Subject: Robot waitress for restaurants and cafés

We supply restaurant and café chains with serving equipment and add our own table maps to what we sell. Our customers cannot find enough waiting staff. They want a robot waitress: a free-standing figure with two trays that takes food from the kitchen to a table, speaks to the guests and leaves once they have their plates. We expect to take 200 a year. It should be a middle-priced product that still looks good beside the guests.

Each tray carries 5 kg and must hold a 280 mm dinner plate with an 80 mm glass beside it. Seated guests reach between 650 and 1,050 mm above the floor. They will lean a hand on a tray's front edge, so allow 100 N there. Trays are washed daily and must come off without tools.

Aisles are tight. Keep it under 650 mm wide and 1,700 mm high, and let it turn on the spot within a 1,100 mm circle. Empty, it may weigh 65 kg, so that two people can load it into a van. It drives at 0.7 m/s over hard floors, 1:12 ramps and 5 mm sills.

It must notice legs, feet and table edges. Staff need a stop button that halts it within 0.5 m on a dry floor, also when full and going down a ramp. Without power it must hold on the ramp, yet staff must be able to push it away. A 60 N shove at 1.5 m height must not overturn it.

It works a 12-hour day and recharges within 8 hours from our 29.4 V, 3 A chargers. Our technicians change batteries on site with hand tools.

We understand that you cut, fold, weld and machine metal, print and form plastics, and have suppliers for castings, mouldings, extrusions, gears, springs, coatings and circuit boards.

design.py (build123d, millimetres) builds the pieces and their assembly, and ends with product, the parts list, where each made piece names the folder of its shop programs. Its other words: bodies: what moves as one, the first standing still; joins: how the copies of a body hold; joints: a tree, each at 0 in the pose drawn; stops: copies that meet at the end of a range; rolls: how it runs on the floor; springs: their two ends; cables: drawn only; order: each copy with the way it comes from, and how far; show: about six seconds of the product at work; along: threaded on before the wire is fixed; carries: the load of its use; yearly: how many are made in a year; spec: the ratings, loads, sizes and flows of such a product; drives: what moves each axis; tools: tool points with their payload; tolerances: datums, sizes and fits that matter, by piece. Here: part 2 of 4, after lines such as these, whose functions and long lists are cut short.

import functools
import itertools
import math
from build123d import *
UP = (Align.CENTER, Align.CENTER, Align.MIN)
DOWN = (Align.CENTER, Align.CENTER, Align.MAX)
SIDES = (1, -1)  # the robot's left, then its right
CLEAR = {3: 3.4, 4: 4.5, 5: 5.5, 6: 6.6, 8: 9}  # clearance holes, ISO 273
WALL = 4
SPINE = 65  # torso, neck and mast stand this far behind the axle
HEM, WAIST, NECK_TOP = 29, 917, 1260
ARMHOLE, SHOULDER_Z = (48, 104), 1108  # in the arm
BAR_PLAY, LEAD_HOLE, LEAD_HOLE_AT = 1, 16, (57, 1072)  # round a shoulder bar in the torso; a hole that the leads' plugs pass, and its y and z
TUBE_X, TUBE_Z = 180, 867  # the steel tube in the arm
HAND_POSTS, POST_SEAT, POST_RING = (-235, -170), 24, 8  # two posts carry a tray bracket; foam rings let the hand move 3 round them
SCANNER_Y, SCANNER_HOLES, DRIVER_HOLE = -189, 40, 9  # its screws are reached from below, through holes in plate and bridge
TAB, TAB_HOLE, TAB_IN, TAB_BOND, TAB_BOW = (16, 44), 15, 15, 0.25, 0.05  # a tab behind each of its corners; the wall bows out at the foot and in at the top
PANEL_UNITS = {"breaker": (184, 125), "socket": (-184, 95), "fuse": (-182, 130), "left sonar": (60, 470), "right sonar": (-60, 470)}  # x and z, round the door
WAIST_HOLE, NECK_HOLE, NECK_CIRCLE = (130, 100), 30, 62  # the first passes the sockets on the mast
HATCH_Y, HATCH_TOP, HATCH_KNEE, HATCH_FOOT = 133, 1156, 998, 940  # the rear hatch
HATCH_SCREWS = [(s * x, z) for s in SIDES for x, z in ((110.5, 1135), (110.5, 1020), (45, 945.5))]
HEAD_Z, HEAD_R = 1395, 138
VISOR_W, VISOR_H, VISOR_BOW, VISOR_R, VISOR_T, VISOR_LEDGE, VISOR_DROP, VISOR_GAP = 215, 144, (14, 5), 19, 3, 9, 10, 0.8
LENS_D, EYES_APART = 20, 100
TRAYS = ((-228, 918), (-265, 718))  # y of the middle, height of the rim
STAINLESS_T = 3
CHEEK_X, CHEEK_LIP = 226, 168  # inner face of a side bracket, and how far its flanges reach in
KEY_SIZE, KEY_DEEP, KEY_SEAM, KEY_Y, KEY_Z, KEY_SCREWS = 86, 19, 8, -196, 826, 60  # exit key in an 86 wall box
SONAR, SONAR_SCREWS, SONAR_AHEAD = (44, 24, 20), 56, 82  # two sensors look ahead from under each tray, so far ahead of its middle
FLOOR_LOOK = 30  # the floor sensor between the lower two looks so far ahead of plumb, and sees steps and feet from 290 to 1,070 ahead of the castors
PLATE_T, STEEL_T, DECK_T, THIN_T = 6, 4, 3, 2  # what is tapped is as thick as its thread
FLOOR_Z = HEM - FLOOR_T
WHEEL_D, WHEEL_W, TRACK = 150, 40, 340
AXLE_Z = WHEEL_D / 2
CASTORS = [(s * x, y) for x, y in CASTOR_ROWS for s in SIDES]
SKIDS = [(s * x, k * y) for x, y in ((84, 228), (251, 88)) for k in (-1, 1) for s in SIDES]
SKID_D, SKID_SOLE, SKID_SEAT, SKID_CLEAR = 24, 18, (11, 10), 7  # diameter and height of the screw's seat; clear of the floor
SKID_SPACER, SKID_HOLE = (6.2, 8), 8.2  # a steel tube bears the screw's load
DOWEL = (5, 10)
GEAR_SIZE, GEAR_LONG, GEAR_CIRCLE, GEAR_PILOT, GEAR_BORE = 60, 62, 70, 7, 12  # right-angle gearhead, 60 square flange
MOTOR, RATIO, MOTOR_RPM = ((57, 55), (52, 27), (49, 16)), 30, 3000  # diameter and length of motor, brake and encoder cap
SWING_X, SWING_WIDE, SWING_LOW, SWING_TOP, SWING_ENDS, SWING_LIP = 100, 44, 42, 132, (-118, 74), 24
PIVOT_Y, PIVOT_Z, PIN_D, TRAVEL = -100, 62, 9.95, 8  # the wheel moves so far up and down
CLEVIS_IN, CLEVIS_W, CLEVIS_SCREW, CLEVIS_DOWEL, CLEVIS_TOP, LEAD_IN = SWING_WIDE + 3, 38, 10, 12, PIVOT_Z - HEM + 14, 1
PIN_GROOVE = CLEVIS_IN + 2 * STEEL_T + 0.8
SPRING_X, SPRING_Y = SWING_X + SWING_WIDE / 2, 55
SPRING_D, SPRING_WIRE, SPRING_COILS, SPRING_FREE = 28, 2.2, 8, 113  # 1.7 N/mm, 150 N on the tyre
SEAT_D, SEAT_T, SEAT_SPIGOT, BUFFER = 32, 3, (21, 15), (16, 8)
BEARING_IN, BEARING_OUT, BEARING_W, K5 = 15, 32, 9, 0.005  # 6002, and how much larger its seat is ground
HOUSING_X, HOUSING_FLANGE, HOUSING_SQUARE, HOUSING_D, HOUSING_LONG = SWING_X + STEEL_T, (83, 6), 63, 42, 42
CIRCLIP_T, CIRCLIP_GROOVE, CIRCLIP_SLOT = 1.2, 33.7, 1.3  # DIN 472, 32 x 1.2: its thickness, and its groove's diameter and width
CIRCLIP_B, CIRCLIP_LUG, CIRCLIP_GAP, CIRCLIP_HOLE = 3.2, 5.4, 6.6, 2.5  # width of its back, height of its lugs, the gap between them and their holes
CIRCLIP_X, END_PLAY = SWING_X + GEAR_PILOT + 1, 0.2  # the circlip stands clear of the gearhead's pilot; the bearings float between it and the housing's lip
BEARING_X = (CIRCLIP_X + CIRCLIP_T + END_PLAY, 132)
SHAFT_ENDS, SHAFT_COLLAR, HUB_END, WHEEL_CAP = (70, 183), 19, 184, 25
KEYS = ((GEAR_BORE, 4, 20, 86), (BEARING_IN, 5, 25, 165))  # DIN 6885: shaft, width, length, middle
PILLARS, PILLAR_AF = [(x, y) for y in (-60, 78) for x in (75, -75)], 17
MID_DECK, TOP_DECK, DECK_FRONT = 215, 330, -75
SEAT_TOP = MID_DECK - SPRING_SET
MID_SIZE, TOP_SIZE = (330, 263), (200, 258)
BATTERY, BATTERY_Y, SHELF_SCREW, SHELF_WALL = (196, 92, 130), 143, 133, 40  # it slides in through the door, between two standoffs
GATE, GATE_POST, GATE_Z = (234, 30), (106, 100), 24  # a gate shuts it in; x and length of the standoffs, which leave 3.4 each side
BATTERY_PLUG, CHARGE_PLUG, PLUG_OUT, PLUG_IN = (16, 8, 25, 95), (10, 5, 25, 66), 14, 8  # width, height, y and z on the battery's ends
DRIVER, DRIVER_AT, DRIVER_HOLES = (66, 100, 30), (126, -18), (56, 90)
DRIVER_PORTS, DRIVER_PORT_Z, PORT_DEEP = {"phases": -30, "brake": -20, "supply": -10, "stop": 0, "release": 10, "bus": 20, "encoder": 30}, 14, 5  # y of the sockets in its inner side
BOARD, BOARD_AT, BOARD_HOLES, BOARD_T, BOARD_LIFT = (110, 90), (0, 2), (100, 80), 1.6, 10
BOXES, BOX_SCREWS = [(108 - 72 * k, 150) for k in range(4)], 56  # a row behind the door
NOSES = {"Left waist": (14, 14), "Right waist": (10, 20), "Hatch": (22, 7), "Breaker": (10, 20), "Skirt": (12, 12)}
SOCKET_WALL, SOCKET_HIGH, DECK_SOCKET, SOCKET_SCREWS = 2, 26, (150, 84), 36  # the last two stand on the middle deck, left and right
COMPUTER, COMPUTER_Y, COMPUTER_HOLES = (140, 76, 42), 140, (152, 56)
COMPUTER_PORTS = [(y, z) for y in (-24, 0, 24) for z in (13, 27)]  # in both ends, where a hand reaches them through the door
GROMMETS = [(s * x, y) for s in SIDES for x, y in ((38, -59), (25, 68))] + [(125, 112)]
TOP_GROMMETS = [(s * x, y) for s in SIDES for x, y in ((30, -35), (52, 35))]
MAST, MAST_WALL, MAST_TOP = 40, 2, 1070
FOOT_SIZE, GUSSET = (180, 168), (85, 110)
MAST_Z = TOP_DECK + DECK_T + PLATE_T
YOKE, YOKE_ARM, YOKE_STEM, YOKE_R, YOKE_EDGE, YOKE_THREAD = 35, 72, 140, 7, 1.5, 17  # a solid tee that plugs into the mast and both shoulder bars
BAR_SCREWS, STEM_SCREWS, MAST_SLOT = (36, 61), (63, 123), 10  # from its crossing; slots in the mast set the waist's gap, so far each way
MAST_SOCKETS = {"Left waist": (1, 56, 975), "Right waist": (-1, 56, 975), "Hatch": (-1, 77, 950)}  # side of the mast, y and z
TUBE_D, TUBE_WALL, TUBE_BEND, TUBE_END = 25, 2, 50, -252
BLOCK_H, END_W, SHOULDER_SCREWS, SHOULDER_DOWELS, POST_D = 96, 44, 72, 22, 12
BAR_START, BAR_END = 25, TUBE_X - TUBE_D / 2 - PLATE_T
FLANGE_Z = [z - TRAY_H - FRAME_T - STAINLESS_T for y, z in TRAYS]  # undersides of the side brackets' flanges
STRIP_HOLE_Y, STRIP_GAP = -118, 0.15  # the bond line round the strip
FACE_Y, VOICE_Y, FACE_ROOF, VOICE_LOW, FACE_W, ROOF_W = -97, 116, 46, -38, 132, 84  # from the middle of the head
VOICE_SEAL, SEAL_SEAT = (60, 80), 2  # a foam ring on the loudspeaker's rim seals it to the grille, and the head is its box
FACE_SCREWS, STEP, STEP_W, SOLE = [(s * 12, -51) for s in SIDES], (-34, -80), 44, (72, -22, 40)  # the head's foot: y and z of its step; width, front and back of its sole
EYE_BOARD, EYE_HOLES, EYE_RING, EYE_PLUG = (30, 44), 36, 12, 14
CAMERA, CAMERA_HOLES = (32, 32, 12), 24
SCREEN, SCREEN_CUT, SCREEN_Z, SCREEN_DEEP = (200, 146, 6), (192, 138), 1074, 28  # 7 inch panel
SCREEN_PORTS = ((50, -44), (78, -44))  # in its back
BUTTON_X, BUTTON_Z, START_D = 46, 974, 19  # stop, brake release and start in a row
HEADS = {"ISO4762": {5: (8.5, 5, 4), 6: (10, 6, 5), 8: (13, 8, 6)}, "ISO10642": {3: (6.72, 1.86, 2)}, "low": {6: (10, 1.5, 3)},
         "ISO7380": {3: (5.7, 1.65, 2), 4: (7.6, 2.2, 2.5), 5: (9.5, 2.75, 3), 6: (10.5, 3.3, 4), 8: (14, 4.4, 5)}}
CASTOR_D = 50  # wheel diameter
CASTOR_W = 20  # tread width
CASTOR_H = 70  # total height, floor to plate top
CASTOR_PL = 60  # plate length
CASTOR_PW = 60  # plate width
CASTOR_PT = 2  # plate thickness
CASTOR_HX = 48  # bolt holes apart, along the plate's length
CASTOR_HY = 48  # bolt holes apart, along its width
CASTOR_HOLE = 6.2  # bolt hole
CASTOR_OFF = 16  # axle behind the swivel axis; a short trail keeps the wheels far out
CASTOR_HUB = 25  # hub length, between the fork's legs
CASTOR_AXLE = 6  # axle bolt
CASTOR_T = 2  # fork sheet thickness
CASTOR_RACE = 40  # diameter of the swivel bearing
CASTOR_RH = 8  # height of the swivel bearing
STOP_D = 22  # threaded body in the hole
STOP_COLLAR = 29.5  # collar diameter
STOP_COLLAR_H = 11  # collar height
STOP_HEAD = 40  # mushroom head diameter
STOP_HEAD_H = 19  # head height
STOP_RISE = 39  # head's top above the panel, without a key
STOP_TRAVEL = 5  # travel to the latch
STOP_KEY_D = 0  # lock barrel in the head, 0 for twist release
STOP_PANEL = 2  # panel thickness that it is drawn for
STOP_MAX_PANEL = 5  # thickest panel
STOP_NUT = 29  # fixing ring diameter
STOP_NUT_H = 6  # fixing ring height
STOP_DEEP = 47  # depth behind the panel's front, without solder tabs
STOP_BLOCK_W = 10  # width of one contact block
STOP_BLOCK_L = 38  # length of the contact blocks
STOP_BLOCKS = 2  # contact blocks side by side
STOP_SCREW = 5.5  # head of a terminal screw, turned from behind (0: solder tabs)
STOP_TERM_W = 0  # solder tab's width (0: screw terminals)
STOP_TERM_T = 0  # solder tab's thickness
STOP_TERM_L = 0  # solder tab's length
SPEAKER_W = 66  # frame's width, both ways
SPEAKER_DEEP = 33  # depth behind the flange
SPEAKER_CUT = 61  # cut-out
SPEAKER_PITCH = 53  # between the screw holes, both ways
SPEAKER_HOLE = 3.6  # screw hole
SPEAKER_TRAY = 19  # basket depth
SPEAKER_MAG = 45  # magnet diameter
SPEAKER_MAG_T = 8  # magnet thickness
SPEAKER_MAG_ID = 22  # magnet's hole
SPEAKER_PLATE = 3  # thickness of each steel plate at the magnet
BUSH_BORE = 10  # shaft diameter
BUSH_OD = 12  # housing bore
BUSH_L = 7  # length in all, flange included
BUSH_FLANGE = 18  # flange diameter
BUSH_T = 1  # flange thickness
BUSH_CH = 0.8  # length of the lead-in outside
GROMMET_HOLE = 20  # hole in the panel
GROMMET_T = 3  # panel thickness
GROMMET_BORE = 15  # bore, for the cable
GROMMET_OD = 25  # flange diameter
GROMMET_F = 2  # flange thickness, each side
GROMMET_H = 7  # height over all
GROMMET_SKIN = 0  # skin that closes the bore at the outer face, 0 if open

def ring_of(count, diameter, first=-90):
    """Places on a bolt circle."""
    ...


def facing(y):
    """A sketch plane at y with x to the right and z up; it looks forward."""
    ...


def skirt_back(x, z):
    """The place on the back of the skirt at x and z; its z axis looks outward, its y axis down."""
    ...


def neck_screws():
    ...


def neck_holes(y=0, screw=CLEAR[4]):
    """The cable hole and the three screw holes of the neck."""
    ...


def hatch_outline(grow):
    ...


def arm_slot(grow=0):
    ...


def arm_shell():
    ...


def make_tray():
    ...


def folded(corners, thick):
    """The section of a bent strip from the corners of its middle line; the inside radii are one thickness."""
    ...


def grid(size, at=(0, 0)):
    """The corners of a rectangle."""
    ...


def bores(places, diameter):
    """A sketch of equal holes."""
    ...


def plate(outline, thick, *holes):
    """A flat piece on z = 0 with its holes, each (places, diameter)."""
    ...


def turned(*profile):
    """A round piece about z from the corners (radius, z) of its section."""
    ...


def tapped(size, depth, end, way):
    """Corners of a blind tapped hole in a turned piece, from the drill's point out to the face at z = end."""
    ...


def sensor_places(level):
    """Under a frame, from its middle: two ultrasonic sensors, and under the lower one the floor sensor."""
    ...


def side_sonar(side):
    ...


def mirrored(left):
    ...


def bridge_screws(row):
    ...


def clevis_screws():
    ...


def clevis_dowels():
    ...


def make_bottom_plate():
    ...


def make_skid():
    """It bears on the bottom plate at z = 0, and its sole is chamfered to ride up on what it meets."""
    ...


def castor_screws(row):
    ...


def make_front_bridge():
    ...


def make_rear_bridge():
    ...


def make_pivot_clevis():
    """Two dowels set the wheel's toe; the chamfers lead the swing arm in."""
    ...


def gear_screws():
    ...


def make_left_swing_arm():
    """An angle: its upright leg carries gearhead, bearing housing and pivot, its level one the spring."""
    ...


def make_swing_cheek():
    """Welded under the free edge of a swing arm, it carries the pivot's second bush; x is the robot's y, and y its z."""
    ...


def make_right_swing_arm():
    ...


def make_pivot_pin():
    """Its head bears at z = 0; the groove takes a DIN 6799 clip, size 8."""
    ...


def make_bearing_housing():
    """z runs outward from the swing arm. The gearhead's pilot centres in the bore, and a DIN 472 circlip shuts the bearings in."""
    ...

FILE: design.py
def make_wheel_shaft():
    """z is the distance from the robot's middle. Bearing seats k5; the keyways look along +x."""
    (start, end), small, seat, hub = SHAFT_ENDS, GEAR_BORE / 2 - 0.01, (BEARING_IN + K5) / 2, BEARING_IN / 2 - 0.01
    inner, outer = BEARING_X
    with BuildPart() as shaft:
        add(turned((0, start), (small - 0.8, start), (small, start + 0.8), (small, inner), (seat - 0.5, inner), (seat, inner + 0.5), (seat, inner + BEARING_W),
                   (SHAFT_COLLAR / 2, inner + BEARING_W), (SHAFT_COLLAR / 2, outer), (seat, outer), (seat, outer + BEARING_W), (hub, outer + BEARING_W + 1),
                   (hub, end - 0.8), (hub - 0.8, end), *tapped(6, 14, end, -1)[::-1]))
        for d, wide, long, z in KEYS:
            with BuildSketch(Plane.YZ.offset(key_floor(d, wide))):
                with Locations((0, z)):
                    SlotOverall(long, wide, rotation=90)
            extrude(amount=wide, mode=Mode.SUBTRACT)
    return shaft.part


def key_floor(d, wide):
    return d / 2 - wide / 2 - 0.5


def seat_height():
    """The two seats of a spring and the buffer between them end the wheel's way up."""
    return round((SEAT_TOP - SWING_TOP - BUFFER[1] - TRAVEL * (SPRING_Y - PIVOT_Y) / -PIVOT_Y) / 2, 1)


def make_spring_seat():
    return turned(*tapped(6, 12, 0, 1), (SEAT_D / 2, 0), (SEAT_D / 2, SEAT_T), (SEAT_SPIGOT[0] / 2, SEAT_T), (SEAT_SPIGOT[0] / 2, SEAT_SPIGOT[1]), (BUFFER[0] / 2, seat_height()), (0, seat_height()))


def make_wheel_spring():
    with BuildPart() as spring:
        Cylinder(SPRING_D / 2, SEAT_TOP - SWING_TOP - 2 * SEAT_T, align=UP)
        Hole(SPRING_D / 2 - SPRING_WIRE)
    return spring.part


def pillar(long):
    with BuildPart() as post:
        with BuildSketch():
            RegularPolygon(PILLAR_AF / 2, 6, major_radius=False)
        extrude(amount=long)
        for end, way in ((0, 1), (long, -1)):
            add(turned(*tapped(8, 16, end, way), (0, end)), mode=Mode.SUBTRACT)
    return post.part


def make_lower_pillar():
    return pillar(MID_DECK - HEM)


def make_upper_pillar():
    return pillar(TOP_DECK - MID_DECK - DECK_T)


def driver_screws():
    return [p for s in SIDES for p in grid(DRIVER_HOLES, (s * DRIVER_AT[0], DRIVER_AT[1]))]


def box_screws(boxes=BOXES):
    return [(x + s * BOX_SCREWS / 2, y) for x, y in boxes for s in SIDES]


def socket_screws():
    return grid((2 * DECK_SOCKET[0], SOCKET_SCREWS), (0, DECK_SOCKET[1]))


def deck_outline(size, front=DECK_FRONT):
    with BuildSketch() as outline:
        with Locations((0, front + size[1] / 2)):
            Rectangle(*size)
        fillet(outline.vertices().group_by(Axis.Y)[-1], size[0] / 10)
        fillet(outline.vertices().group_by(Axis.Y)[0], 6)
    return outline.sketch


def make_middle_deck():
    return plate(deck_outline(MID_SIZE), DECK_T, (PILLARS, CLEAR[8]), ([(s * SPRING_X, SPRING_Y) for s in SIDES], CLEAR[6]), (GROMMETS, GROMMET_HOLE),
                 (driver_screws() + box_screws() + socket_screws() + grid(BOARD_HOLES, BOARD_AT), 3))


def make_top_deck():
    return plate(deck_outline(TOP_SIZE), DECK_T, (PILLARS, CLEAR[8]), (grid(COMPUTER_HOLES, (0, COMPUTER_Y)), 3), (TOP_GROMMETS, GROMMET_HOLE))


def make_wheel_cap():
    return plate(Circle(WHEEL_CAP / 2, mode=Mode.PRIVATE), STEEL_T, ([(0, 0)], CLEAR[6]))


def make_nut_plate():
    return plate(RectangleRounded(16, 44, 6, mode=Mode.PRIVATE), PLATE_T, ([(0, 0)], 6))


def make_door_tab():
    return plate(RectangleRounded(*TAB, 6, mode=Mode.PRIVATE), STEEL_T, ([(0, -TAB_HOLE)], 4))


def make_neck_ring():
    """Spreads the neck screws' load on the nylon."""
    return plate(Circle(NECK_CIRCLE / 2 + 10, mode=Mode.PRIVATE), THIN_T, ([(0, 0)], NECK_HOLE), (neck_screws(), CLEAR[4]))


def make_scanner_plate():
    return plate(RectangleRounded(SCANNER_HOLES + 16, SCANNER_HOLES + 16, 8, mode=Mode.PRIVATE), THIN_T, ([(0, 0)], 16), (grid((SCANNER_HOLES,) * 2), CLEAR[3]))


# ---------------------------------------------------------------- mast, shoulders, arms' steel
def make_mast_foot():
    return plate(deck_outline(FOOT_SIZE), PLATE_T, (PILLARS, CLEAR[8]), (TOP_GROMMETS, GROMMET_OD + 5), ([(0, SPINE)], 20))


def make_mast_gusset():
    with BuildSketch() as outline:
        Polygon((0, 0), (GUSSET[0], 0), (GUSSET[0], 10), (10, GUSSET[1]), (0, GUSSET[1]), align=None)
    return plate(outline.sketch, STEEL_T)


def square_tube(long):
    with BuildPart() as tube:
        with BuildSketch():
            RectangleRounded(MAST, MAST, 2 * MAST_WALL)
            RectangleRounded(MAST - 2 * MAST_WALL, MAST - 2 * MAST_WALL, MAST_WALL, mode=Mode.SUBTRACT)
        extrude(amount=long)
    return tube.part


def make_mast():
    with BuildPart() as mast:
        add(square_tube(MAST_TOP - MAST_Z))
        with BuildSketch(facing(0)):
            with Locations([(0, SHOULDER_Z - down - MAST_Z) for down in STEM_SCREWS]):
                SlotCenterToCenter(2 * MAST_SLOT, CLEAR[8], rotation=90)
        extrude(amount=-MAST, mode=Mode.SUBTRACT)
    return mast.part


def yoke_screws():
    return [(s * x, 0) for s in SIDES for x in BAR_SCREWS] + [(0, down) for down in STEM_SCREWS]


def yoke_outline(radius=YOKE_R):
    h, c = YOKE / 2, 2 * YOKE_EDGE
    half = [(YOKE_ARM - c, -h), (YOKE_ARM, c - h), (YOKE_ARM, h - c), (YOKE_ARM - c, h), (h, h), (h, YOKE_STEM - c), (h - c, YOKE_STEM)]
    with BuildSketch() as outline:
        Polygon(*half, *((-x, y) for x, y in half[::-1]), align=None)
        fillet([v for v in outline.vertices() if abs(v.X) == v.Y == h], radius)
    return outline.sketch


def make_yoke():
    """Its back is z = 0, and its stem runs along +y. Screws from the hatch draw it flat against the back walls of the three tubes."""
    with BuildPart() as yoke:
        with BuildSketch():
            add(yoke_outline())
        extrude(amount=-YOKE)
        chamfer([edge for face in yoke.faces().filter_by(Axis.Z) for edge in face.edges()], YOKE_EDGE)
        with Locations(yoke_screws()):
            add(turned(*tapped(8, YOKE_THREAD, 0, -1), (0, 0)), mode=Mode.SUBTRACT)
    return yoke.part


def make_shoulder_bar():
    """One for each arm; its holes look along +x, toward the hatch."""
    with BuildPart() as bar:
        add(square_tube(BAR_END - BAR_START))
        with BuildSketch(Plane.YZ):
            add(bores([(0, x - BAR_START) for x in BAR_SCREWS], CLEAR[8]))
        extrude(amount=MAST, mode=Mode.SUBTRACT)
    return bar.part


def above_and_below(apart, y=0, z=0):
    return [(y, z + s * apart / 2) for s in SIDES]


def make_shoulder_end():
    return plate(RectangleRounded(END_W, BLOCK_H, 5, mode=Mode.PRIVATE), PLATE_T, (above_and_below(SHOULDER_SCREWS), CLEAR[8]), (above_and_below(SHOULDER_DOWELS), DOWEL[0]))


def make_arm_block():
    """Two dowels set the forearm level."""
    with BuildPart() as block:
        Box(TUBE_D, TUBE_D, BLOCK_H)
        with BuildSketch(Plane.YZ):
            add(bores(above_and_below(SHOULDER_SCREWS), 8))
            add(bores(above_and_below(SHOULDER_DOWELS), DOWEL[0]))
        extrude(amount=TUBE_D, both=True, mode=Mode.SUBTRACT)
    return block.part


def make_arm_tube():
    with BuildPart() as tube:
        with BuildLine(Plane.YZ):
            FilletPolyline((TUBE_END, TUBE_Z), (SPINE, TUBE_Z), (SPINE, SHOULDER_Z - BLOCK_H / 2), radius=TUBE_BEND)
        with BuildSketch(Plane((0, TUBE_END, TUBE_Z), z_dir=(0, 1, 0))):
            Circle(TUBE_D / 2)
            Circle(TUBE_D / 2 - TUBE_WALL, mode=Mode.SUBTRACT)
        sweep()
        with Locations([(0, y, TUBE_Z) for y in HAND_POSTS]):
            Cylinder(POST_D / 2 + 0.1, 2 * TUBE_D, mode=Mode.SUBTRACT)
    return tube.part


def post_height():
    return FLANGE_Z[0] - TUBE_Z + TUBE_D / 2


def make_hand_post():
    top, r = post_height(), POST_D / 2
    return turned((0, 0), (r, 0), (r, top - 0.5), (r - 0.5, top), *tapped(6, 12, top, -1)[::-1])


@functools.cache
def make_left_arm_strip():
    """Closes the slot under the forearm. It is bonded in flush, faired and painted with the arm."""
    with BuildPart() as strip:
        with BuildSketch(Plane.XY.offset(TUBE_Z)):
            add(arm_slot(-STRIP_GAP))
        extrude(amount=-80)
        add(arm_shell(), mode=Mode.INTERSECT)
        with Locations((TUBE_X, STRIP_HOLE_Y, TUBE_Z)):
            Hole(LEAD_HOLE / 2, 60)  # the leads of the exit key and the sensors are laid in the arm before it is closed
    return strip.part


def make_right_arm_strip():
    return mirrored(make_left_arm_strip())


# ---------------------------------------------------------------- head bracket, hatch, boards
def eye_screws():
    return [(s * EYES_APART / 2, k * EYE_HOLES / 2 - VISOR_DROP) for s in SIDES for k in SIDES]


def camera_screws():
    return [(s * CAMERA_HOLES / 2, s * CAMERA_HOLES / 2 - VISOR_DROP) for s in SIDES]


def make_head_foot():
    """About the middle of the head. The neck screws draw its sole down from below, and its upright stands behind the visor's opening."""
    t, (step_y, step_z), (wide, front, back) = STEEL_T, STEP, SOLE
    floor, y = NECK_TOP + WALL - HEAD_Z, FACE_Y + DECK_T + t / 2
    with BuildPart() as foot:
        with BuildSketch(Plane.YZ):
            add(folded([(0, floor + t / 2), (step_y, floor + t / 2), (step_y, step_z), (y, step_z), (y, FACE_SCREWS[0][1] + 9)], t))
        extrude(amount=STEP_W / 2, both=True)
        with BuildSketch(Plane.XY.offset(floor)) as sole:
            with Locations((0, (front + back) / 2)):
                Rectangle(wide, back - front)
            fillet(sole.vertices().group_by(Axis.Y)[-1], 20)
            fillet(sole.vertices().group_by(Axis.Y)[0], 3)
        extrude(amount=t)
        with BuildSketch(Plane.XY.offset(floor)):
            add(neck_holes(0, 4))
        with BuildSketch(facing(y + t / 2)):
            add(bores(FACE_SCREWS, 4))
        extrude(amount=t, mode=Mode.SUBTRACT)
    return foot.part


def make_head_bracket():
    """About the middle of the head: eyes and camera on its front, the loudspeaker on its back. Two screws free it, and it comes out through the face."""
    t = DECK_T
    with BuildPart() as bracket:
        with BuildSketch(Plane.YZ):
            add(folded([(FACE_Y + t / 2, FACE_SCREWS[0][1] - 8), (FACE_Y + t / 2, FACE_ROOF + t / 2), (VOICE_Y - t / 2, FACE_ROOF + t / 2), (VOICE_Y - t / 2, VOICE_LOW)], t))
        extrude(amount=ROOF_W / 2, both=True)
        with BuildSketch(facing(FACE_Y + t)):
            with Locations((0, -VISOR_DROP)):
                RectangleRounded(FACE_W, EYE_BOARD[1] + 6, 5)
        extrude(amount=t)
        with BuildSketch(facing(FACE_Y + t)):
            add(bores(eye_screws(), 3))
            add(bores(camera_screws(), CLEAR[3]))
            add(bores(FACE_SCREWS, CLEAR[4]))
            add(bores([(x, -VISOR_DROP) for x in (-EYES_APART / 2, 0, EYES_APART / 2)], EYE_PLUG))
        with BuildSketch(facing(VOICE_Y)):
            add(bores([(0, 0)], SPEAKER_CUT + 0.5))
            add(bores(grid((SPEAKER_PITCH,) * 2), 3))
        extrude(amount=t, mode=Mode.SUBTRACT)
    return bracket.part


def make_hatch():
    with BuildSketch() as outline:
        add(hatch_outline(-1))
        with Locations((0, SCREEN_Z)):
            Rectangle(*SCREEN_CUT, mode=Mode.SUBTRACT)
    return plate(outline.sketch, DECK_T, (HATCH_SCREWS, CLEAR[3]), ([(-BUTTON_X, BUTTON_Z)], STOP_D + 0.3), ([(BUTTON_X, BUTTON_Z), (0, BUTTON_Z)], START_D + 0.3))


def make_power_board():
    return plate(RectangleRounded(*BOARD, 3, mode=Mode.PRIVATE), BOARD_T, (grid(BOARD_HOLES), 3.2))


def make_eye_board():
    return plate(RectangleRounded(*EYE_BOARD, 3, mode=Mode.PRIVATE), BOARD_T, ([(0, k * EYE_HOLES / 2) for k in SIDES], 3.2))


# ---------------------------------------------------------------- bought units
def make_gear_motor():
    """z is the distance from the robot's middle, +x is up: gearhead, motor, brake, encoder cap and the terminal box."""
    middle = SWING_X - GEAR_LONG / 2
    with BuildPart() as unit:
        with BuildSketch(Plane.XY.offset(SWING_X)):
            RectangleRounded(GEAR_SIZE, GEAR_SIZE, 3)
        extrude(amount=-GEAR_LONG)
        with Locations((0, 0, SWING_X)):
            Cylinder(BEARING_OUT / 2 - 0.02, GEAR_PILOT, align=UP)
        with Locations(Location((GEAR_SIZE / 2, 0, middle), (0, 90, 0))):
            for (d, _), top in zip(MOTOR, itertools.accumulate(long for _, long in MOTOR)):
                Cylinder(d / 2, top, align=UP)
        with Locations((GEAR_SIZE / 2 + MOTOR[0][1] + 11, 0, middle - MOTOR[0][0] / 2)):
            Box(14, 22, 14)
        with Locations((0, 0, SWING_X + GEAR_PILOT)):
            Hole(10.1, GEAR_LONG - 4)
            Hole(14, 1)
        with Locations([(x, y, SWING_X) for x, y in gear_screws()]):
            Hole(2.5, 12)
    return unit.part


def keyway(d, wide, start, end):
    """The keyway of a hub, DIN 6885."""
    return Solid.make_box(key_floor(d, wide) + wide + 0.2, wide, end - start, Plane((0, -wide / 2, start)))


def make_gear_output():
    top = SWING_X + GEAR_PILOT - 1
    with BuildPart() as quill:
        add(turned((0, top - GEAR_LONG + 5.1), (10, top - GEAR_LONG + 5.1), (10, top), (GEAR_BORE / 2, top), (GEAR_BORE / 2, SHAFT_ENDS[0] - 2), (0, SHAFT_ENDS[0] - 2)))
        add(keyway(*KEYS[0][:2], SHAFT_ENDS[0], top), mode=Mode.SUBTRACT)
    return quill.part


def make_wheel_hub():
    r, near, far, nose = WHEEL_D / 2 - 14, (TRACK - WHEEL_W) / 2, (TRACK + WHEEL_W) / 2, BEARING_X[1] + BEARING_W
    with BuildPart() as hub:
        add(turned((BEARING_IN / 2, nose), (10, nose), (10, nose + 1), (12.5, nose + 2), (12.5, near), (17, near), (17, TRACK / 2 - 3), (r - 4, TRACK / 2 - 3), (r - 4, near), (r, near),
                   (r, far), (r - 4, far), (r - 4, TRACK / 2 + 3), (17, TRACK / 2 + 3), (17, HUB_END), (BEARING_IN / 2, HUB_END)))
        add(keyway(*KEYS[1][:2], nose, HUB_END), mode=Mode.SUBTRACT)
        with Locations(ring_of(5, 74)):
            Hole(11, TRACK)
    return hub.part


def make_tyre():
    with BuildPart() as tyre:
        with Locations((0, 0, TRACK / 2)):
            Cylinder(WHEEL_D / 2, WHEEL_W)
        fillet(tyre.edges().filter_by(GeomType.CIRCLE), 6)
        with Locations((0, 0, TRACK / 2)):
            Cylinder(WHEEL_D / 2 - 14, WHEEL_W, mode=Mode.SUBTRACT)
    return tyre.part


def make_key(wide, long):
    with BuildPart() as key:
        with BuildSketch(Plane.YZ):
            SlotOverall(long, wide, rotation=90)
        extrude(amount=wide)
    return key.part


def washer(bore, outside, thick):
    return turned((bore / 2, 0), (outside / 2, 0), (outside / 2, thick), (bore / 2, thick))


def make_clip():
    with BuildPart() as clip:
        add(washer(8, 16, 1))
        Box(10, 6.6, 4, align=(Align.MAX, Align.CENTER, Align.CENTER), mode=Mode.SUBTRACT)
    return clip.part


def make_bearing_circlip():
    """As it lies in its groove, with the gap at -y; it thins toward its lugs."""
    outer, aside = CIRCLIP_GROOVE / 2, CIRCLIP_GAP / 2 + CIRCLIP_HOLE
    reach = outer - CIRCLIP_LUG + CIRCLIP_HOLE
    turn = math.asin(aside / reach)
    with BuildPart() as circlip:
        with BuildSketch() as flat:
            Circle(outer + CIRCLIP_B)
            with Locations((0, -0.2 * CIRCLIP_B)):
                Circle(outer - 0.8 * CIRCLIP_B, mode=Mode.SUBTRACT)
            with Locations(Rot(Z=math.degrees(turn)) * Pos(-CIRCLIP_GAP / 4, -outer)):
                Rectangle(2 * CIRCLIP_HOLE + CIRCLIP_GAP / 2, 2 * CIRCLIP_LUG)
            mirror(about=Plane.YZ)
            Circle(outer, mode=Mode.INTERSECT)
            Rectangle(CIRCLIP_GAP, 2 * outer, align=(Align.CENTER, Align.MAX), mode=Mode.SUBTRACT)
            fillet(flat.vertices(), 0.2 * CIRCLIP_B)
            with Locations([(s * aside, -reach * math.cos(turn)) for s in SIDES]):
                Circle(CIRCLIP_HOLE / 2, mode=Mode.SUBTRACT)
        extrude(amount=CIRCLIP_T)
    return circlip.part


def battery_socket(side, plug):
    """The mouth of a socket in the battery's end; z looks outward."""
    return Location(Plane((side * BATTERY[0] / 2, *plug[2:]), x_dir=(0, 1, 0), z_dir=(side, 0, 0)))


def make_battery():
    with BuildPart() as pack:
        Box(*BATTERY, align=UP)
        fillet(pack.edges(), 4)
        for side, plug in zip(SIDES, (BATTERY_PLUG, CHARGE_PLUG)):
            with Locations(battery_socket(side, plug)):
                Box(*plug[:2], PLUG_IN, align=DOWN, mode=Mode.SUBTRACT)
    return pack.part


def make_plug(wide, high, grip=PLUG_OUT):
    """Its nose enters the socket below z = 0."""
    with BuildPart() as plug:
        Box(wide + 2, high + 2, grip, align=UP)
        fillet(plug.edges().filter_by(Axis.Z), 1)
        Box(wide + 0.05, high + 0.05, PLUG_IN, align=DOWN)
    return plug.part


def make_socket(name):
    """Its mouth is at z = 0. It sticks on the side of the mast, or is screwed to the deck."""
    with BuildPart() as socket:
        Box(*(v + 2 * SOCKET_WALL for v in NOSES[name]), SOCKET_HIGH, align=DOWN)
        Box(*NOSES[name], PLUG_IN, align=DOWN, mode=Mode.SUBTRACT)
        if name not in MAST_SOCKETS:
            with BuildSketch(Plane.XY.offset(-SOCKET_HIGH)):
                RectangleRounded(10, SOCKET_SCREWS + 10, 3)
                add(bores(above_and_below(SOCKET_SCREWS), CLEAR[3]), mode=Mode.SUBTRACT)
            extrude(amount=THIN_T)
    return socket.part


def make_pad(size):
    with BuildPart() as pad:
        Box(*size, align=DOWN)
    return pad.part


def make_voice_seal():
    """From the middle of the head, as it is squeezed from 16 to about 11 against the wall."""
    with BuildPart() as seal:
        with Locations((0, 0, VOICE_Y + SEAL_SEAT)):
            add(washer(*VOICE_SEAL, 16))
        Sphere(HEAD_R - WALL + 0.5, mode=Mode.INTERSECT)
    return seal.part


def make_eye_grommet():
    """Its groove holds a sheet from z = 0 down."""
    r, t = EYE_PLUG / 2, DECK_T
    return turned((r - 2, 1.5), (r + 2, 1.5), (r + 2, 0), (r, 0), (r, -t), (r + 2, -t), (r + 2, -t - 1.5), (r - 2, -t - 1.5))


def cased(size, holes, ear):
    """A unit in a case on a foot plate with holes; ear is the plate's size."""
    with BuildPart() as unit:
        Box(*size, align=UP)
        fillet(unit.edges().filter_by(Axis.Z), 3)
        with BuildSketch():
            RectangleRounded(*ear, 3)
            add(bores(holes, CLEAR[3]), mode=Mode.SUBTRACT)
        extrude(amount=THIN_T)
    return unit.part


def make_motor_driver():
    with BuildPart() as driver:
        add(cased((DRIVER[0] - 10, DRIVER[1] - 22, DRIVER[2]), grid(DRIVER_HOLES), DRIVER[:2]))
        with Locations((0, 0, DRIVER[2])):
            with GridLocations(7, 0, 7, 1):
                Box(4, DRIVER[1], 12, mode=Mode.SUBTRACT)  # cooling fins
        with Locations([(5 - DRIVER[0] / 2, y, DRIVER_PORT_Z) for y in DRIVER_PORTS.values()]):
            Box(2 * PORT_DEEP, 8, 9, mode=Mode.SUBTRACT)  # keyed sockets
    return driver.part


def make_computer():
    with BuildPart() as computer:
        add(cased(COMPUTER, grid(COMPUTER_HOLES), (COMPUTER_HOLES[0] + 12, COMPUTER[1])))
        with Locations((0, 0, COMPUTER[2])):
            with GridLocations(8, 0, 16, 1):
                Box(4.5, COMPUTER[1], 14, mode=Mode.SUBTRACT)  # cooling fins
        with Locations([(s * COMPUTER[0] / 2, y, z) for s in SIDES for y, z in COMPUTER_PORTS]):
            Box(2 * PORT_DEEP, 15, 7, mode=Mode.SUBTRACT)  # sockets
    return computer.part


def make_switch_box(high):
    """The motor relay, the fuse holder, the ground block or the standby battery."""
    return cased((44, 32, high), [(s * BOX_SCREWS / 2, 0) for s in SIDES], (BOX_SCREWS + 12, 16))


def make_scanner():
    with BuildPart() as scanner:
        add(turned((0, 0), (35, 0), (35, 18), (34, 19), (34, 21), (35, 22), (35, 38), (32, 41), (0, 41)))
        with Locations(grid((SCANNER_HOLES,) * 2)):
            Cylinder(1.5, 6, align=UP, mode=Mode.SUBTRACT)
    return scanner.part


def sensor_case():
    """It looks along +y; the bus goes in and out by two sockets in its back."""
    with BuildPart() as case:
        add(cased(SONAR, [(s * SONAR_SCREWS / 2, 0) for s in SIDES], (SONAR_SCREWS + 10, 12)))
        with Locations([(s * SONAR[0] / 4, -SONAR[1] / 2, SONAR[2] / 2) for s in SIDES]):
            Box(12, 2 * PORT_DEEP, 6, mode=Mode.SUBTRACT)
    return case.part


def make_sonar():
    with BuildPart() as sonar:
        add(sensor_case())
        with Locations([Location((s * SONAR[0] / 4, SONAR[1] / 2, SONAR[2] / 2 + 1), (90, 0, 0)) for s in SIDES]):
            Cylinder(8, 8)
    return sonar.part


def make_floor_sensor():
    with BuildPart() as sensor:
        add(sensor_case())
        with Locations(Location((0, SONAR[1] / 6, SONAR[2] - 4), (-FLOOR_LOOK, 0, 0))):
            Box(2 * SONAR[0], SONAR[1], SONAR[2], align=UP, mode=Mode.SUBTRACT)
            Box(12, 8, 1, align=DOWN, mode=Mode.SUBTRACT)  # its window
    return sensor.part


def make_cable_clamp(wide):
    """It sticks on at z = 0, and the leads run through it along y."""
    with BuildPart() as clamp:
        Box(wide + 3, 14, 8, align=UP)
        with Locations((0, 0, 1.5)):
            Box(wide, 14, 5, align=UP, mode=Mode.SUBTRACT)
    return clamp.part

def make_exit_key():
    with BuildPart() as key:
        with BuildSketch():
            RectangleRounded(KEY_SIZE, KEY_SIZE, 3)
        extrude(amount=KEY_DEEP)
        with Locations((0, 0, KEY_DEEP)):
            Box(KEY_SIZE - 8, KEY_SIZE - 8, 2, align=DOWN, mode=Mode.SUBTRACT)
        with GridLocations(KEY_SCREWS, 0, 2, 1):
            Cylinder(2, 8, align=UP, mode=Mode.SUBTRACT)
        with BuildSketch(Plane.XY.offset(KEY_SEAM)):  # the seam between box and frame
            Rectangle(KEY_SIZE + 2, KEY_SIZE + 2)
            RectangleRounded(KEY_SIZE - 1.6, KEY_SIZE - 1.6, 2.2, mode=Mode.SUBTRACT)
        extrude(amount=0.8, mode=Mode.SUBTRACT)
        Box(10, 6, PORT_DEEP, align=UP, mode=Mode.SUBTRACT)  # socket
    return key.part


def make_exit_glass():
    with BuildPart() as glass:
        with Locations((0, 0, KEY_DEEP)):
            Box(KEY_SIZE - 8, KEY_SIZE - 8, 2, align=DOWN)
    return glass.part


def make_screen():
    """The bezel seats on the hatch at z = 0."""
    with BuildPart() as screen:
        with BuildSketch():
            RectangleRounded(*SCREEN[:2], 4)
        extrude(amount=SCREEN[2])
        Box(SCREEN_CUT[0] - 1, SCREEN_CUT[1] - 1, SCREEN_DEEP, align=DOWN)
        with Locations((0, 0, SCREEN[2])):
            Box(155, 88, 0.8, align=DOWN, mode=Mode.SUBTRACT)
        with Locations([(x, -z, -SCREEN_DEEP) for x, z in SCREEN_PORTS]):
            Box(15, 7, PORT_DEEP, align=UP, mode=Mode.SUBTRACT)  # sockets
    return screen.part


def make_screen_clamp():
    with BuildPart() as clamp:
        Box(7, 14, 16, align=(Align.MIN, Align.CENTER, Align.MAX))
    return clamp.part


def make_camera():
    with BuildPart() as camera:
        Box(*CAMERA, align=UP)
        Cylinder(LENS_D / 2 - VISOR_GAP, HEAD_R + FACE_Y, align=UP)
        with Locations((0, 0, HEAD_R + FACE_Y)):
            Hole(LENS_D / 2 - 3, 1.5)
        with Locations([(s * CAMERA_HOLES / 2, s * CAMERA_HOLES / 2) for s in SIDES]):
            Cylinder(1.5, 6, align=UP, mode=Mode.SUBTRACT)
    return camera.part


def panel_unit(thread, collar, high, deep):
    """A socket or a switch for one round hole; its collar seats on the panel at z = 0."""
    return turned((0, -deep), (thread / 2 - 1.5, -deep), (thread / 2 - 1.5, -12), (thread / 2, -12), (thread / 2, 0), (collar / 2, 0), (collar / 2, 1.5), (thread / 2 - 1, 2.5),
                  (thread / 2 - 1, high), (thread / 2 - 3, high), (thread / 2 - 3, high - 1.5), (0, high - 1.5))


def make_breaker():
    with BuildPart() as breaker:
        add(panel_unit(16, 20, 5, 30))
        with Locations(Location((0, 0, 2), (-20, 0, 0))):
            Cone(2, 3, 14, align=UP)
    return breaker.part


def hexagon(flats, high, bore=0, stud=(0, 0), deep=None):
    """A nut or a standoff on z = 0; stud is the size and length of its thread below."""
    with BuildPart() as piece:
        with BuildSketch():
            RegularPolygon(flats / 2, 6, major_radius=False)
        extrude(amount=high)
        with Locations((0, 0, high)):
            Hole(bore / 2, deep or high)
        if stud[0]:
            Cylinder(stud[0] / 2, stud[1], align=DOWN)
    return piece.part


@functools.cache
def screw(standard, d, long):
    """The head bears at z = 0 and the shank points to -z; a countersunk head lies below z = 0."""
    wide, high, key = HEADS[standard][d]
    r, tip = d / 2, [(0, -long), (d / 2 - 0.1 * d, -long), (d / 2, 0.1 * d - long)]
    head = {"ISO4762": [(r, 0), (wide / 2, 0), (wide / 2, 0.9 * high), (0.45 * wide, high), (0, high)],
            "ISO7380": [(r, 0), (wide / 2, 0), (wide / 2, 0.15 * high), (0.42 * wide, 0.6 * high), (0.3 * wide, high), (0, high)],
            "ISO10642": [(r, -high), (wide / 2, 0), (0, 0)],
            "low": [(r, 0), (wide / 2, 0), (wide / 2, high), (0, high)]}[standard]
    with BuildPart() as piece:
        add(turned(*tip, *head))
        with BuildSketch(Plane.XY.offset(head[-1][1])):
            RegularPolygon(key / 2, 6, major_radius=False)
        extrude(amount=-0.6 * high, mode=Mode.SUBTRACT)
    return piece.part


def rod(d, long, align=DOWN):
    with BuildPart() as piece:
        Cylinder(d / 2, long, align=align)
    return piece.part


def make_dowel():
    r, long = DOWEL[0] / 2, DOWEL[1]
    return turned((0, 0), (r - 0.5, 0), (r, 0.5), (r, long - 0.5), (r - 0.5, long), (0, long))


def make_castor_plate():
    with BuildPart() as plate:
        with Locations((0, 0, -CASTOR_PT / 2)):
            Box(CASTOR_PL, CASTOR_PW, CASTOR_PT)
        fillet(plate.edges().filter_by(Axis.Z), 2.5 * CASTOR_PT)
        with GridLocations(CASTOR_HX, CASTOR_HY, 2, 2):
            Hole(CASTOR_HOLE / 2)
        with Locations((0, 0, -CASTOR_PT)):  # upper ball race
            Cone(0.36 * CASTOR_RACE, 0.46 * CASTOR_RACE, 0.45 * CASTOR_RH, rotation=(180, 0, 0), align=(Align.CENTER, Align.CENTER, Align.MIN))
        floor = CASTOR_PT + CASTOR_RH + CASTOR_T
        with Locations((0, 0, -floor / 2 - 0.2)):  # king pin, riveted under the fork
            Cylinder(CASTOR_AXLE / 2 + 1, floor + 0.4)
        with Locations((0, 0, -floor - 0.2)):
            Cone(0.8 * CASTOR_AXLE + 1, 0.6 * CASTOR_AXLE, 0.3 * CASTOR_AXLE, rotation=(180, 0, 0), align=(Align.CENTER, Align.CENTER, Align.MIN))
        Cylinder(0.8 * CASTOR_AXLE, CASTOR_PT, mode=Mode.SUBTRACT)  # the pin's head lies sunk in the plate
    return plate.part


def make_castor_fork():
    top, axle = -CASTOR_PT - CASTOR_RH, CASTOR_D / 2 - CASTOR_H
    with BuildPart() as fork:
        with BuildSketch(Plane.YZ):  # bent sheet: a crown and two legs
            with Locations((0, top - CASTOR_H)):
                RectangleRounded(CASTOR_HUB + 2 * CASTOR_T, 2 * CASTOR_H, 2.5 * CASTOR_T)
                RectangleRounded(CASTOR_HUB, 2 * CASTOR_H - 2 * CASTOR_T, 1.5 * CASTOR_T, mode=Mode.SUBTRACT)
        extrude(amount=2 * CASTOR_D, both=True)
        with BuildSketch(Plane.XZ):  # outline from the side
            with Locations((-CASTOR_OFF, axle)):
                Circle(1.3 * CASTOR_AXLE)
            with Locations((0, top - CASTOR_RH / 2)):
                Rectangle(CASTOR_RACE, CASTOR_RH)
            make_hull()
        extrude(amount=CASTOR_D, both=True, mode=Mode.INTERSECT)
        with Locations((0, 0, top)):  # lower ball race
            Cone(CASTOR_RACE / 2, 0.46 * CASTOR_RACE, 0.5 * CASTOR_RH, align=(Align.CENTER, Align.CENTER, Align.MIN))
        with Locations((0, 0, top)):
            Cylinder(CASTOR_AXLE / 2 + 1.1, 3 * CASTOR_RH, mode=Mode.SUBTRACT)
        with Locations(Location((-CASTOR_OFF, 0, axle), (90, 0, 0))):
            Cylinder(CASTOR_AXLE / 2, CASTOR_HUB + 2 * CASTOR_T + 1.6 * CASTOR_AXLE)
        for side in (-1, 1):  # bolt head and nut
            with BuildSketch(Plane((-CASTOR_OFF, side * (CASTOR_HUB / 2 + CASTOR_T), axle), (1, 0, 0), (0, side, 0))):
                RegularPolygon(0.8 * CASTOR_AXLE, 6, major_radius=False)
            extrude(amount=0.65 * CASTOR_AXLE)
    return fork.part


def make_castor_wheel():
    with BuildPart() as wheel:
        with Locations(Location((-CASTOR_OFF, 0, CASTOR_D / 2 - CASTOR_H), (90, 0, 0))):
            Cylinder(CASTOR_D / 2, CASTOR_W)
        fillet(wheel.edges().filter_by(GeomType.CIRCLE), 0.16 * CASTOR_W)
        for side in (-1, 1):
            with Locations(Location((-CASTOR_OFF, side * CASTOR_W / 2, CASTOR_D / 2 - CASTOR_H), (90, 0, 0))):
                Cylinder(0.38 * CASTOR_D, 0.06 * CASTOR_W, mode=Mode.SUBTRACT)  # the rim lies in from the tread
                Cylinder(0.33 * CASTOR_D, 0.6 * CASTOR_W, mode=Mode.SUBTRACT)
        with Locations(Location((-CASTOR_OFF, 0, CASTOR_D / 2 - CASTOR_H), (90, 0, 0))):
            Cylinder(0.9 * CASTOR_AXLE + 2, CASTOR_HUB - 0.4)
            Cylinder(CASTOR_AXLE / 2 + 0.1, 2 * CASTOR_HUB, mode=Mode.SUBTRACT)
    return wheel.part


def make_stop_body():
    with BuildPart() as body:
        Cylinder(STOP_COLLAR / 2, STOP_COLLAR_H, align=(Align.CENTER, Align.CENTER, Align.MIN))
        fillet(body.edges().group_by(Axis.Z)[-1], 1.2)
        Cylinder(STOP_D / 2, STOP_MAX_PANEL + STOP_NUT_H + 2, rotation=(180, 0, 0), align=(Align.CENTER, Align.CENTER, Align.MIN))
        with Locations((0, 0, STOP_COLLAR_H)):
            Cylinder(0.41 * STOP_D + 0.15, 2 * STOP_TRAVEL + 2, mode=Mode.SUBTRACT)  # the head's stem slides here
    return body.part


def make_stop_head():
    with BuildPart() as head:
        with Locations((0, 0, STOP_RISE - STOP_HEAD_H / 2)):
            Cylinder(STOP_HEAD / 2, STOP_HEAD_H)
        fillet(head.edges().group_by(Axis.Z)[-1], 0.5 * STOP_HEAD_H)
        fillet(head.edges().group_by(Axis.Z)[0], 1.5)
        with Locations((0, 0, STOP_COLLAR_H - 0.8)):
            Cylinder(0.41 * STOP_D, STOP_RISE - STOP_COLLAR_H - 2, align=(Align.CENTER, Align.CENTER, Align.MIN))
        if STOP_KEY_D:
            with Locations((0, 0, STOP_RISE - 1)):
                Cylinder(STOP_KEY_D / 2, 5, align=(Align.CENTER, Align.CENTER, Align.MIN))
            with Locations((0, 0, STOP_RISE + 4)):
                Box(2, 0.55 * STOP_KEY_D, 6, mode=Mode.SUBTRACT)  # keyway
        else:
            with BuildSketch(Plane.XY.offset(STOP_RISE)):  # arrows that show the way to turn
                for a in (0, 120, 240):
                    SlotArc(CenterArc((0, 0), 0.19 * STOP_HEAD, a, 60), 0.035 * STOP_HEAD)
                    with Locations(Location((0.19 * STOP_HEAD * math.cos(math.radians(a)), 0.19 * STOP_HEAD * math.sin(math.radians(a)), 0), (0, 0, a + 30))):
                        RegularPolygon(0.07 * STOP_HEAD, 3)
            extrude(amount=-0.7, mode=Mode.SUBTRACT)
    return head.part


def make_stop_nut():
    with BuildPart() as nut:
        with Locations((0, 0, -STOP_PANEL - STOP_NUT_H / 2)):
            Cylinder(STOP_NUT / 2, STOP_NUT_H)
            with PolarLocations(STOP_NUT / 2, 12):
                Cylinder(0.05 * STOP_NUT, STOP_NUT_H, mode=Mode.SUBTRACT)
            Cylinder(STOP_D / 2, STOP_NUT_H, mode=Mode.SUBTRACT)
    return nut.part


def make_stop_contacts():
    top = -STOP_MAX_PANEL - STOP_NUT_H - 2
    with BuildPart() as contacts:
        with Locations((0, 0, top - 3)):
            Box(STOP_COLLAR, STOP_COLLAR, 6)  # coupling on the body's end
        fillet(contacts.edges().filter_by(Axis.Z), 2)
        with Locations((0, 0, (top - 6 - STOP_DEEP) / 2)):
            with GridLocations(STOP_BLOCK_W, 0, STOP_BLOCKS, 1):
                Box(STOP_BLOCK_W - 0.3, STOP_BLOCK_L, STOP_DEEP + top - 6)
        if STOP_SCREW:
            with GridLocations(STOP_BLOCK_W, STOP_BLOCK_L, STOP_BLOCKS, 2):
                with Locations((0, 0, 8 - STOP_DEEP)):
                    Box(4.5, 12, 4.5, mode=Mode.SUBTRACT)  # the wire goes in at the block's end
            with GridLocations(STOP_BLOCK_W, STOP_BLOCK_L - 10, STOP_BLOCKS, 2):
                with Locations((0, 0, -STOP_DEEP)):
                    Cylinder(STOP_SCREW / 2 + 0.5, 6, mode=Mode.SUBTRACT)
                with Locations((0, 0, 2.2 - STOP_DEEP)):
                    Cylinder(STOP_SCREW / 2, 2.4)  # terminal screw, sunk
                with Locations((0, 0, 1 - STOP_DEEP)):
                    Box(STOP_SCREW, 1, 1.6, mode=Mode.SUBTRACT)
        else:
            with Locations((0, 0, -STOP_DEEP - STOP_TERM_L / 2)):
                with GridLocations(STOP_BLOCK_W, STOP_BLOCK_L - 1.6 * STOP_TERM_W, STOP_BLOCKS, 2):
                    Box(STOP_TERM_W, STOP_TERM_T, STOP_TERM_L)
    return contacts.part


def make_speaker_frame():
    a, b = SPEAKER_CUT / 2 - 1.5, min(SPEAKER_MAG / 2 + 3, SPEAKER_CUT / 2 - 2)
    with BuildPart() as frame:
        with BuildSketch(Plane.XZ):  # 0.8 mm sheet, pressed to a bowl
            with BuildLine():
                Polyline((0, -SPEAKER_TRAY), (b, -SPEAKER_TRAY), (a + 0.9, 0), (a + 0.9, 0.8), (a, 0.8), (b - 0.9, -SPEAKER_TRAY + 0.8), (0, -SPEAKER_TRAY + 0.8), close=True)
            make_face()
        revolve(axis=Axis.Z)
        with PolarLocations((a + b) / 2, 4):
            with Locations((0, 0, -SPEAKER_TRAY * 0.48)):
                Box(12, SPEAKER_CUT * 0.42, SPEAKER_TRAY * 0.5, mode=Mode.SUBTRACT)  # windows behind the cone
        with BuildSketch():
            with BuildSketch(mode=Mode.PRIVATE) as rounds:
                Circle(SPEAKER_W / 2)
                with GridLocations(SPEAKER_PITCH, SPEAKER_PITCH, 2, 2):
                    Circle(SPEAKER_HOLE)
            make_hull(rounds.sketch.edges())
            Circle(a, mode=Mode.SUBTRACT)
            with GridLocations(SPEAKER_PITCH, SPEAKER_PITCH, 2, 2):
                Circle(SPEAKER_HOLE / 2, mode=Mode.SUBTRACT)
        extrude(amount=0.8)
        with Locations((0, 0, -SPEAKER_TRAY), (0, 0, -SPEAKER_TRAY - SPEAKER_PLATE - SPEAKER_MAG_T)):
            Cylinder(SPEAKER_MAG / 2 - 1, SPEAKER_PLATE, align=(Align.CENTER, Align.CENTER, Align.MAX))
        with Locations((0, 0, -SPEAKER_TRAY)):
            Cylinder(SPEAKER_MAG_ID / 2 - 2, SPEAKER_DEEP - SPEAKER_TRAY, align=(Align.CENTER, Align.CENTER, Align.MAX))  # the pole
    return frame.part


def make_speaker_magnet():
    with BuildPart() as magnet:
        with Locations((0, 0, -SPEAKER_TRAY - SPEAKER_PLATE)):
            Cylinder(SPEAKER_MAG / 2, SPEAKER_MAG_T, align=(Align.CENTER, Align.CENTER, Align.MAX))
            Cylinder(SPEAKER_MAG_ID / 2, SPEAKER_MAG_T, align=(Align.CENTER, Align.CENTER, Align.MAX), mode=Mode.SUBTRACT)
        chamfer(magnet.edges().filter_by(GeomType.CIRCLE), 0.5)
    return magnet.part


def make_speaker_cone():
    a, c, low, roll = SPEAKER_CUT / 2 - 1.5, SPEAKER_MAG_ID / 2 - 1.4, -SPEAKER_TRAY + 2.5, 0.08 * SPEAKER_W
    with BuildPart() as cone:
        with BuildSketch(Plane.XZ):  # edge, half-round roll, cone and dust cap: one curve drawn twice, 0.4 mm apart
            with BuildLine():
                for z in (0.8, 1.2):
                    Line((a + 1.5, z), (a - 0.5, z))
                    ThreePointArc((a - 0.5, z), (a - 0.5 - roll / 2, z + 0.35 * roll), (a - 0.5 - roll, z))
                    Line((a - 0.5 - roll, z), (c, low + z))
                    ThreePointArc((c, low + z), (c / 2, low + z + 0.26 * c), (0, low + z + 0.35 * c))
                Line((a + 1.5, 0.8), (a + 1.5, 1.2))
                Line((0, low + 0.35 * c + 0.8), (0, low + 0.35 * c + 1.2))
            make_face()
        revolve(axis=Axis.Z)
        with BuildSketch(Plane.XY.offset(0.8)):  # the card ring that holds the edge down
            Circle(SPEAKER_W / 2 - 0.5)
            Circle(a + 0.5, mode=Mode.SUBTRACT)
            with GridLocations(SPEAKER_PITCH, SPEAKER_PITCH, 2, 2):
                Circle(SPEAKER_HOLE, mode=Mode.SUBTRACT)
        extrude(amount=1.2)
    return cone.part


def make_speaker_terminals():
    inner = SPEAKER_MAG / 2 - 0.9
    long = min(SPEAKER_CUT / 2 - 0.8, SPEAKER_MAG / 2 + 8) - inner  # so that the tags pass the cut-out
    with BuildPart() as terminals:
        with Locations((0, -inner, -SPEAKER_TRAY)):
            Box(10, 2.8, 1, align=(Align.CENTER, Align.MAX, Align.MAX))  # fibre board under the bowl's floor
        with Locations((-3, -inner, -SPEAKER_TRAY - 1), (3, -inner, -SPEAKER_TRAY - 1)):
            Box(2.4, long, 0.5, align=(Align.CENTER, Align.MAX, Align.MAX))
    return terminals.part


def make_bush_bush():
    with BuildPart() as bush:
        with Locations((0, 0, BUSH_T - BUSH_L)):
            Cylinder(BUSH_OD / 2, BUSH_L, align=(Align.CENTER, Align.CENTER, Align.MIN))
        chamfer(bush.edges().filter_by(GeomType.CIRCLE).sort_by(Axis.Z)[0], BUSH_CH, BUSH_CH * math.tan(math.radians(30)), reference=bush.faces().filter_by(GeomType.CYLINDER)[0])
        Cylinder(BUSH_FLANGE / 2, BUSH_T, align=(Align.CENTER, Align.CENTER, Align.MIN))
        Cylinder(BUSH_BORE / 2, 3 * BUSH_L, mode=Mode.SUBTRACT)
        rims = bush.edges().filter_by(GeomType.CIRCLE)
        chamfer(rims.group_by(Axis.Z)[-1].sort_by(SortBy.RADIUS)[0], 0.3 * BUSH_T)
        fillet(rims.group_by(Axis.Z)[-1].sort_by(SortBy.RADIUS)[-1], 0.2 * BUSH_T)
    return bush.part


def make_grommet_grommet():
    with BuildPart() as grommet:
        with Locations((0, 0, GROMMET_F / 2), (0, 0, -GROMMET_T - GROMMET_F / 2)):
            Cylinder(GROMMET_OD / 2, GROMMET_F)
        fillet(grommet.edges(), 0.4 * GROMMET_F)
        with Locations((0, 0, -GROMMET_T / 2)):
            Cylinder(GROMMET_HOLE / 2, GROMMET_T)  # the groove that the panel sits in
        with Locations((0, 0, GROMMET_F - GROMMET_SKIN)):
            Cylinder(GROMMET_BORE / 2, GROMMET_H - GROMMET_SKIN, align=(Align.CENTER, Align.CENTER, Align.MAX), mode=Mode.SUBTRACT)
        rims = grommet.edges().filter_by(GeomType.CIRCLE).filter_by(lambda e: abs(e.radius - GROMMET_BORE / 2) < 0.01).sort_by(Axis.Z)
        fillet(rims[:1] if GROMMET_SKIN else rims, 0.2 * GROMMET_F)
    return grommet.part


# ---------------------------------------------------------------- places
ABOVE, BELOW, AHEAD, BEHIND = (0, 0, 1), (0, 0, -1), (0, -1, 0), (0, 1, 0)
MID_TOP, TOP_TOP, HATCH_FACE, EYE_Z = MID_DECK + DECK_T, TOP_DECK + DECK_T, HATCH_Y + DECK_T, HEAD_Z - VISOR_DROP
BRIDGE_TOP, EYE_Y = CASTOR_H + PLATE_T, SPINE + FACE_Y - BOARD_LIFT
BATTERY_Z, LOWER_FRAME = BRIDGE_TOP + THIN_T, FLANGE_Z[1] + STAINLESS_T
BATTERY_FRONT, GATE_Y, YOKE_Y = BATTERY_Y - BATTERY[1] / 2, BATTERY_Y - BATTERY[1] / 2 + GATE_POST[1], SPINE + MAST / 2 - MAST_WALL
CLIPS = [Location((-197, y, FLANGE_Z[1]), (180, 0, 0)) for y in (-185, -240)]  # for the sensors' lead
UPPER_SONARS, (*LOWER_SONARS, FLOOR_SENSOR) = ([Pos(0, TRAYS[k][0], FLANGE_Z[k] + STAINLESS_T) * place for place in sensor_places(k)] for k in (0, 1))
SIDE_SONARS = [side_sonar(s) for s in SIDES]
BATTERY_SOCKET, CHARGE_SOCKET = (Pos(0, BATTERY_Y, BATTERY_Z) * battery_socket(*end) for end in zip(SIDES, (BATTERY_PLUG, CHARGE_PLUG)))
MOUTHS = {name: Location((s * (MAST / 2 + SOCKET_WALL + NOSES[name][0] / 2), y, z + SOCKET_HIGH)) for name, (s, y, z) in MAST_SOCKETS.items()}
MOUTHS |= {name: Location((s * DECK_SOCKET[0], DECK_SOCKET[1], MID_TOP + SOCKET_HIGH)) for name, s in zip(("Breaker", "Skirt"), SIDES)}
PANEL_PLACES = [skirt_back(*spot) for spot in PANEL_UNITS.values()]
BREAKER, SOCKET, CHARGE_FUSE, *REAR_SONARS = PANEL_PLACES
SWING = math.degrees(math.atan2(TRAVEL, -PIVOT_Y))


def at(x, y, z, way=ABOVE):
    """A place whose z axis points that way."""
    return Location(Plane((x, y, z), x_dir=(0, 0, 1) if way[0] else (1, 0, 0), z_dir=way))


def level(places, z, piece, way=ABOVE, y=0):
    """Copies at the same height."""
    return [at(a, y + b, z, way) * piece for a, b in places]


def across(x, piece, places=((0, AXLE_Z),), way=1):
    """Copies at (y, z) on the left and then on the right, x from the middle, pointing outward (or inward)."""
    return [at(s * x, y, z, (s * way, 0, 0)) * piece for s in SIDES for y, z in places]


def endwise(places, y, piece, way=BEHIND, z=0):
    """Copies at (x, z), pointing backward (or forward)."""
    return [at(a, y, z + b, way) * piece for a, b in places]


if __name__ == "__main__":
    button, cap, sunk = (functools.partial(screw, standard) for standard in ("ISO7380", "ISO4762", "ISO10642"))
    castor_places = [Location((x, y, CASTOR_H), (0, 0, -90)) for x, y in CASTORS]
    springs, pivot, hands = [(s * SPRING_X, SPRING_Y) for s in SIDES], [(PIVOT_Y, PIVOT_Z)], [(s * TUBE_X, y) for s in SIDES for y in HAND_POSTS]
    shoulders = lambda x: [Location(Plane((s * x, SPINE, SHOULDER_Z), x_dir=BEHIND, z_dir=(s, 0, 0))) for s in SIDES]
    seat, bush, buffer, grommet, standoff = make_spring_seat(), make_bush_bush(), rod(*BUFFER), make_grommet_grommet(), hexagon(5.5, BOARD_LIFT, 3, (3, 6), 7)
    inner_ring, outer_ring = washer(BEARING_IN, 20.4, BEARING_W), washer(20.6, BEARING_OUT, BEARING_W)
    castor_plate, castor_fork, castor_wheel, tray, dowel, clevis = make_castor_plate(), make_castor_fork(), make_castor_wheel(), make_tray(), make_dowel(), make_pivot_clevis()
    head, voice, stop = Location((0, SPINE, HEAD_Z)), Location((0, SPINE + VOICE_Y, HEAD_Z), (-90, 0, 0)), at(-BUTTON_X, HATCH_FACE, BUTTON_Z, BEHIND)
    key_places = [Location(Plane((s * (CHEEK_X + STAINLESS_T), KEY_Y, KEY_Z), x_dir=BEHIND, z_dir=(s, 0, 0))) for s in SIDES]
    shaft_keys = [[at(s * x, 0, AXLE_Z + key_floor(d, wide), (s, 0, 0)) * make_key(wide, long) for s in SIDES] for d, wide, long, x in KEYS]
    assembly = Compound(children=[
        at(0, 0, FLOOR_Z) * make_bottom_plate(),  # Bottom plate-1
        *level([(s * (SWING_X - GEAR_LONG / 2), -BUFFER[0] / 2) for s in SIDES], HEM, buffer, BELOW),  # Droop buffer
        *level(SKIDS, FLOOR_Z, make_skid(), BELOW),  # Anti-tip skid
        *level(SKIDS, FLOOR_Z, washer(*SKID_SPACER, SKID_SEAT[1]), BELOW),  # Skid spacer
        *level(SKIDS, FLOOR_Z - SKID_SEAT[1], button(6, 16), BELOW),  # Skid screw, thread lock
        Location() * make_front_bridge(),  # Front castor bridge-1
        Location() * make_rear_bridge(),  # Rear castor bridge-1
        *level(bridge_screws(0) + bridge_screws(1), HEM + PLATE_T, button(6, 12)),  # Bridge screw
        *[place * castor_plate for place in castor_places],  # Castor plate
        *[place * castor_fork for place in castor_places],  # Castor fork
        *[place * castor_wheel for place in castor_places],  # Castor wheel
        *level(castor_screws(0) + castor_screws(1), CASTOR_H - CASTOR_PT, button(6, 8), BELOW),  # Castor screw
        *level(clevis_dowels(), HEM + STEEL_T - DOWEL[1], dowel),  # Dowel
        *level([(s * SPRING_X, PIVOT_Y) for s in SIDES], HEM, clevis),  # Pivot clevis
        *level(clevis_screws(), HEM + STEEL_T, button(6, 10)),  # Clevis screw
        Location() * make_left_swing_arm(),  # Left swing arm-1
        Location() * make_right_swing_arm(),  # Right swing arm-1
        *[Plane.YZ.offset(s * (SWING_X + SWING_WIDE - STEEL_T / 2) - STEEL_T / 2).location * make_swing_cheek() for s in SIDES],  # Swing cheek
        *across(SWING_X, bush, pivot, -1),  # Pivot bush
        *across(SWING_X + SWING_WIDE, bush, pivot),  # Pivot bush
        *across(SPRING_X + CLEVIS_IN / 2 + STEEL_T, make_pivot_pin(), pivot),  # Pivot pin
        *across(SPRING_X + CLEVIS_IN / 2 + STEEL_T - PIN_GROOVE - 0.05, make_clip(), pivot, -1),  # Pivot clip
        *across(0, make_gear_motor()),  # Gear motor
        *across(0, make_gear_output()),  # Gear motor output
        *across(HOUSING_X, make_bearing_housing()),  # Bearing housing
        *across(HOUSING_X + HOUSING_FLANGE[1], cap(5, 20), [(y, AXLE_Z + z) for y, z in gear_screws()]),  # Gear screw
        *across(0, make_wheel_shaft()),  # Wheel shaft
        *[copy for x in BEARING_X for copy in across(x, inner_ring)],  # Bearing inner ring
        *[copy for x in BEARING_X for copy in across(x, outer_ring)],  # Bearing outer ring
        *across(CIRCLIP_X, make_bearing_circlip()),  # Bearing circlip
        *shaft_keys[0],  # Gear key
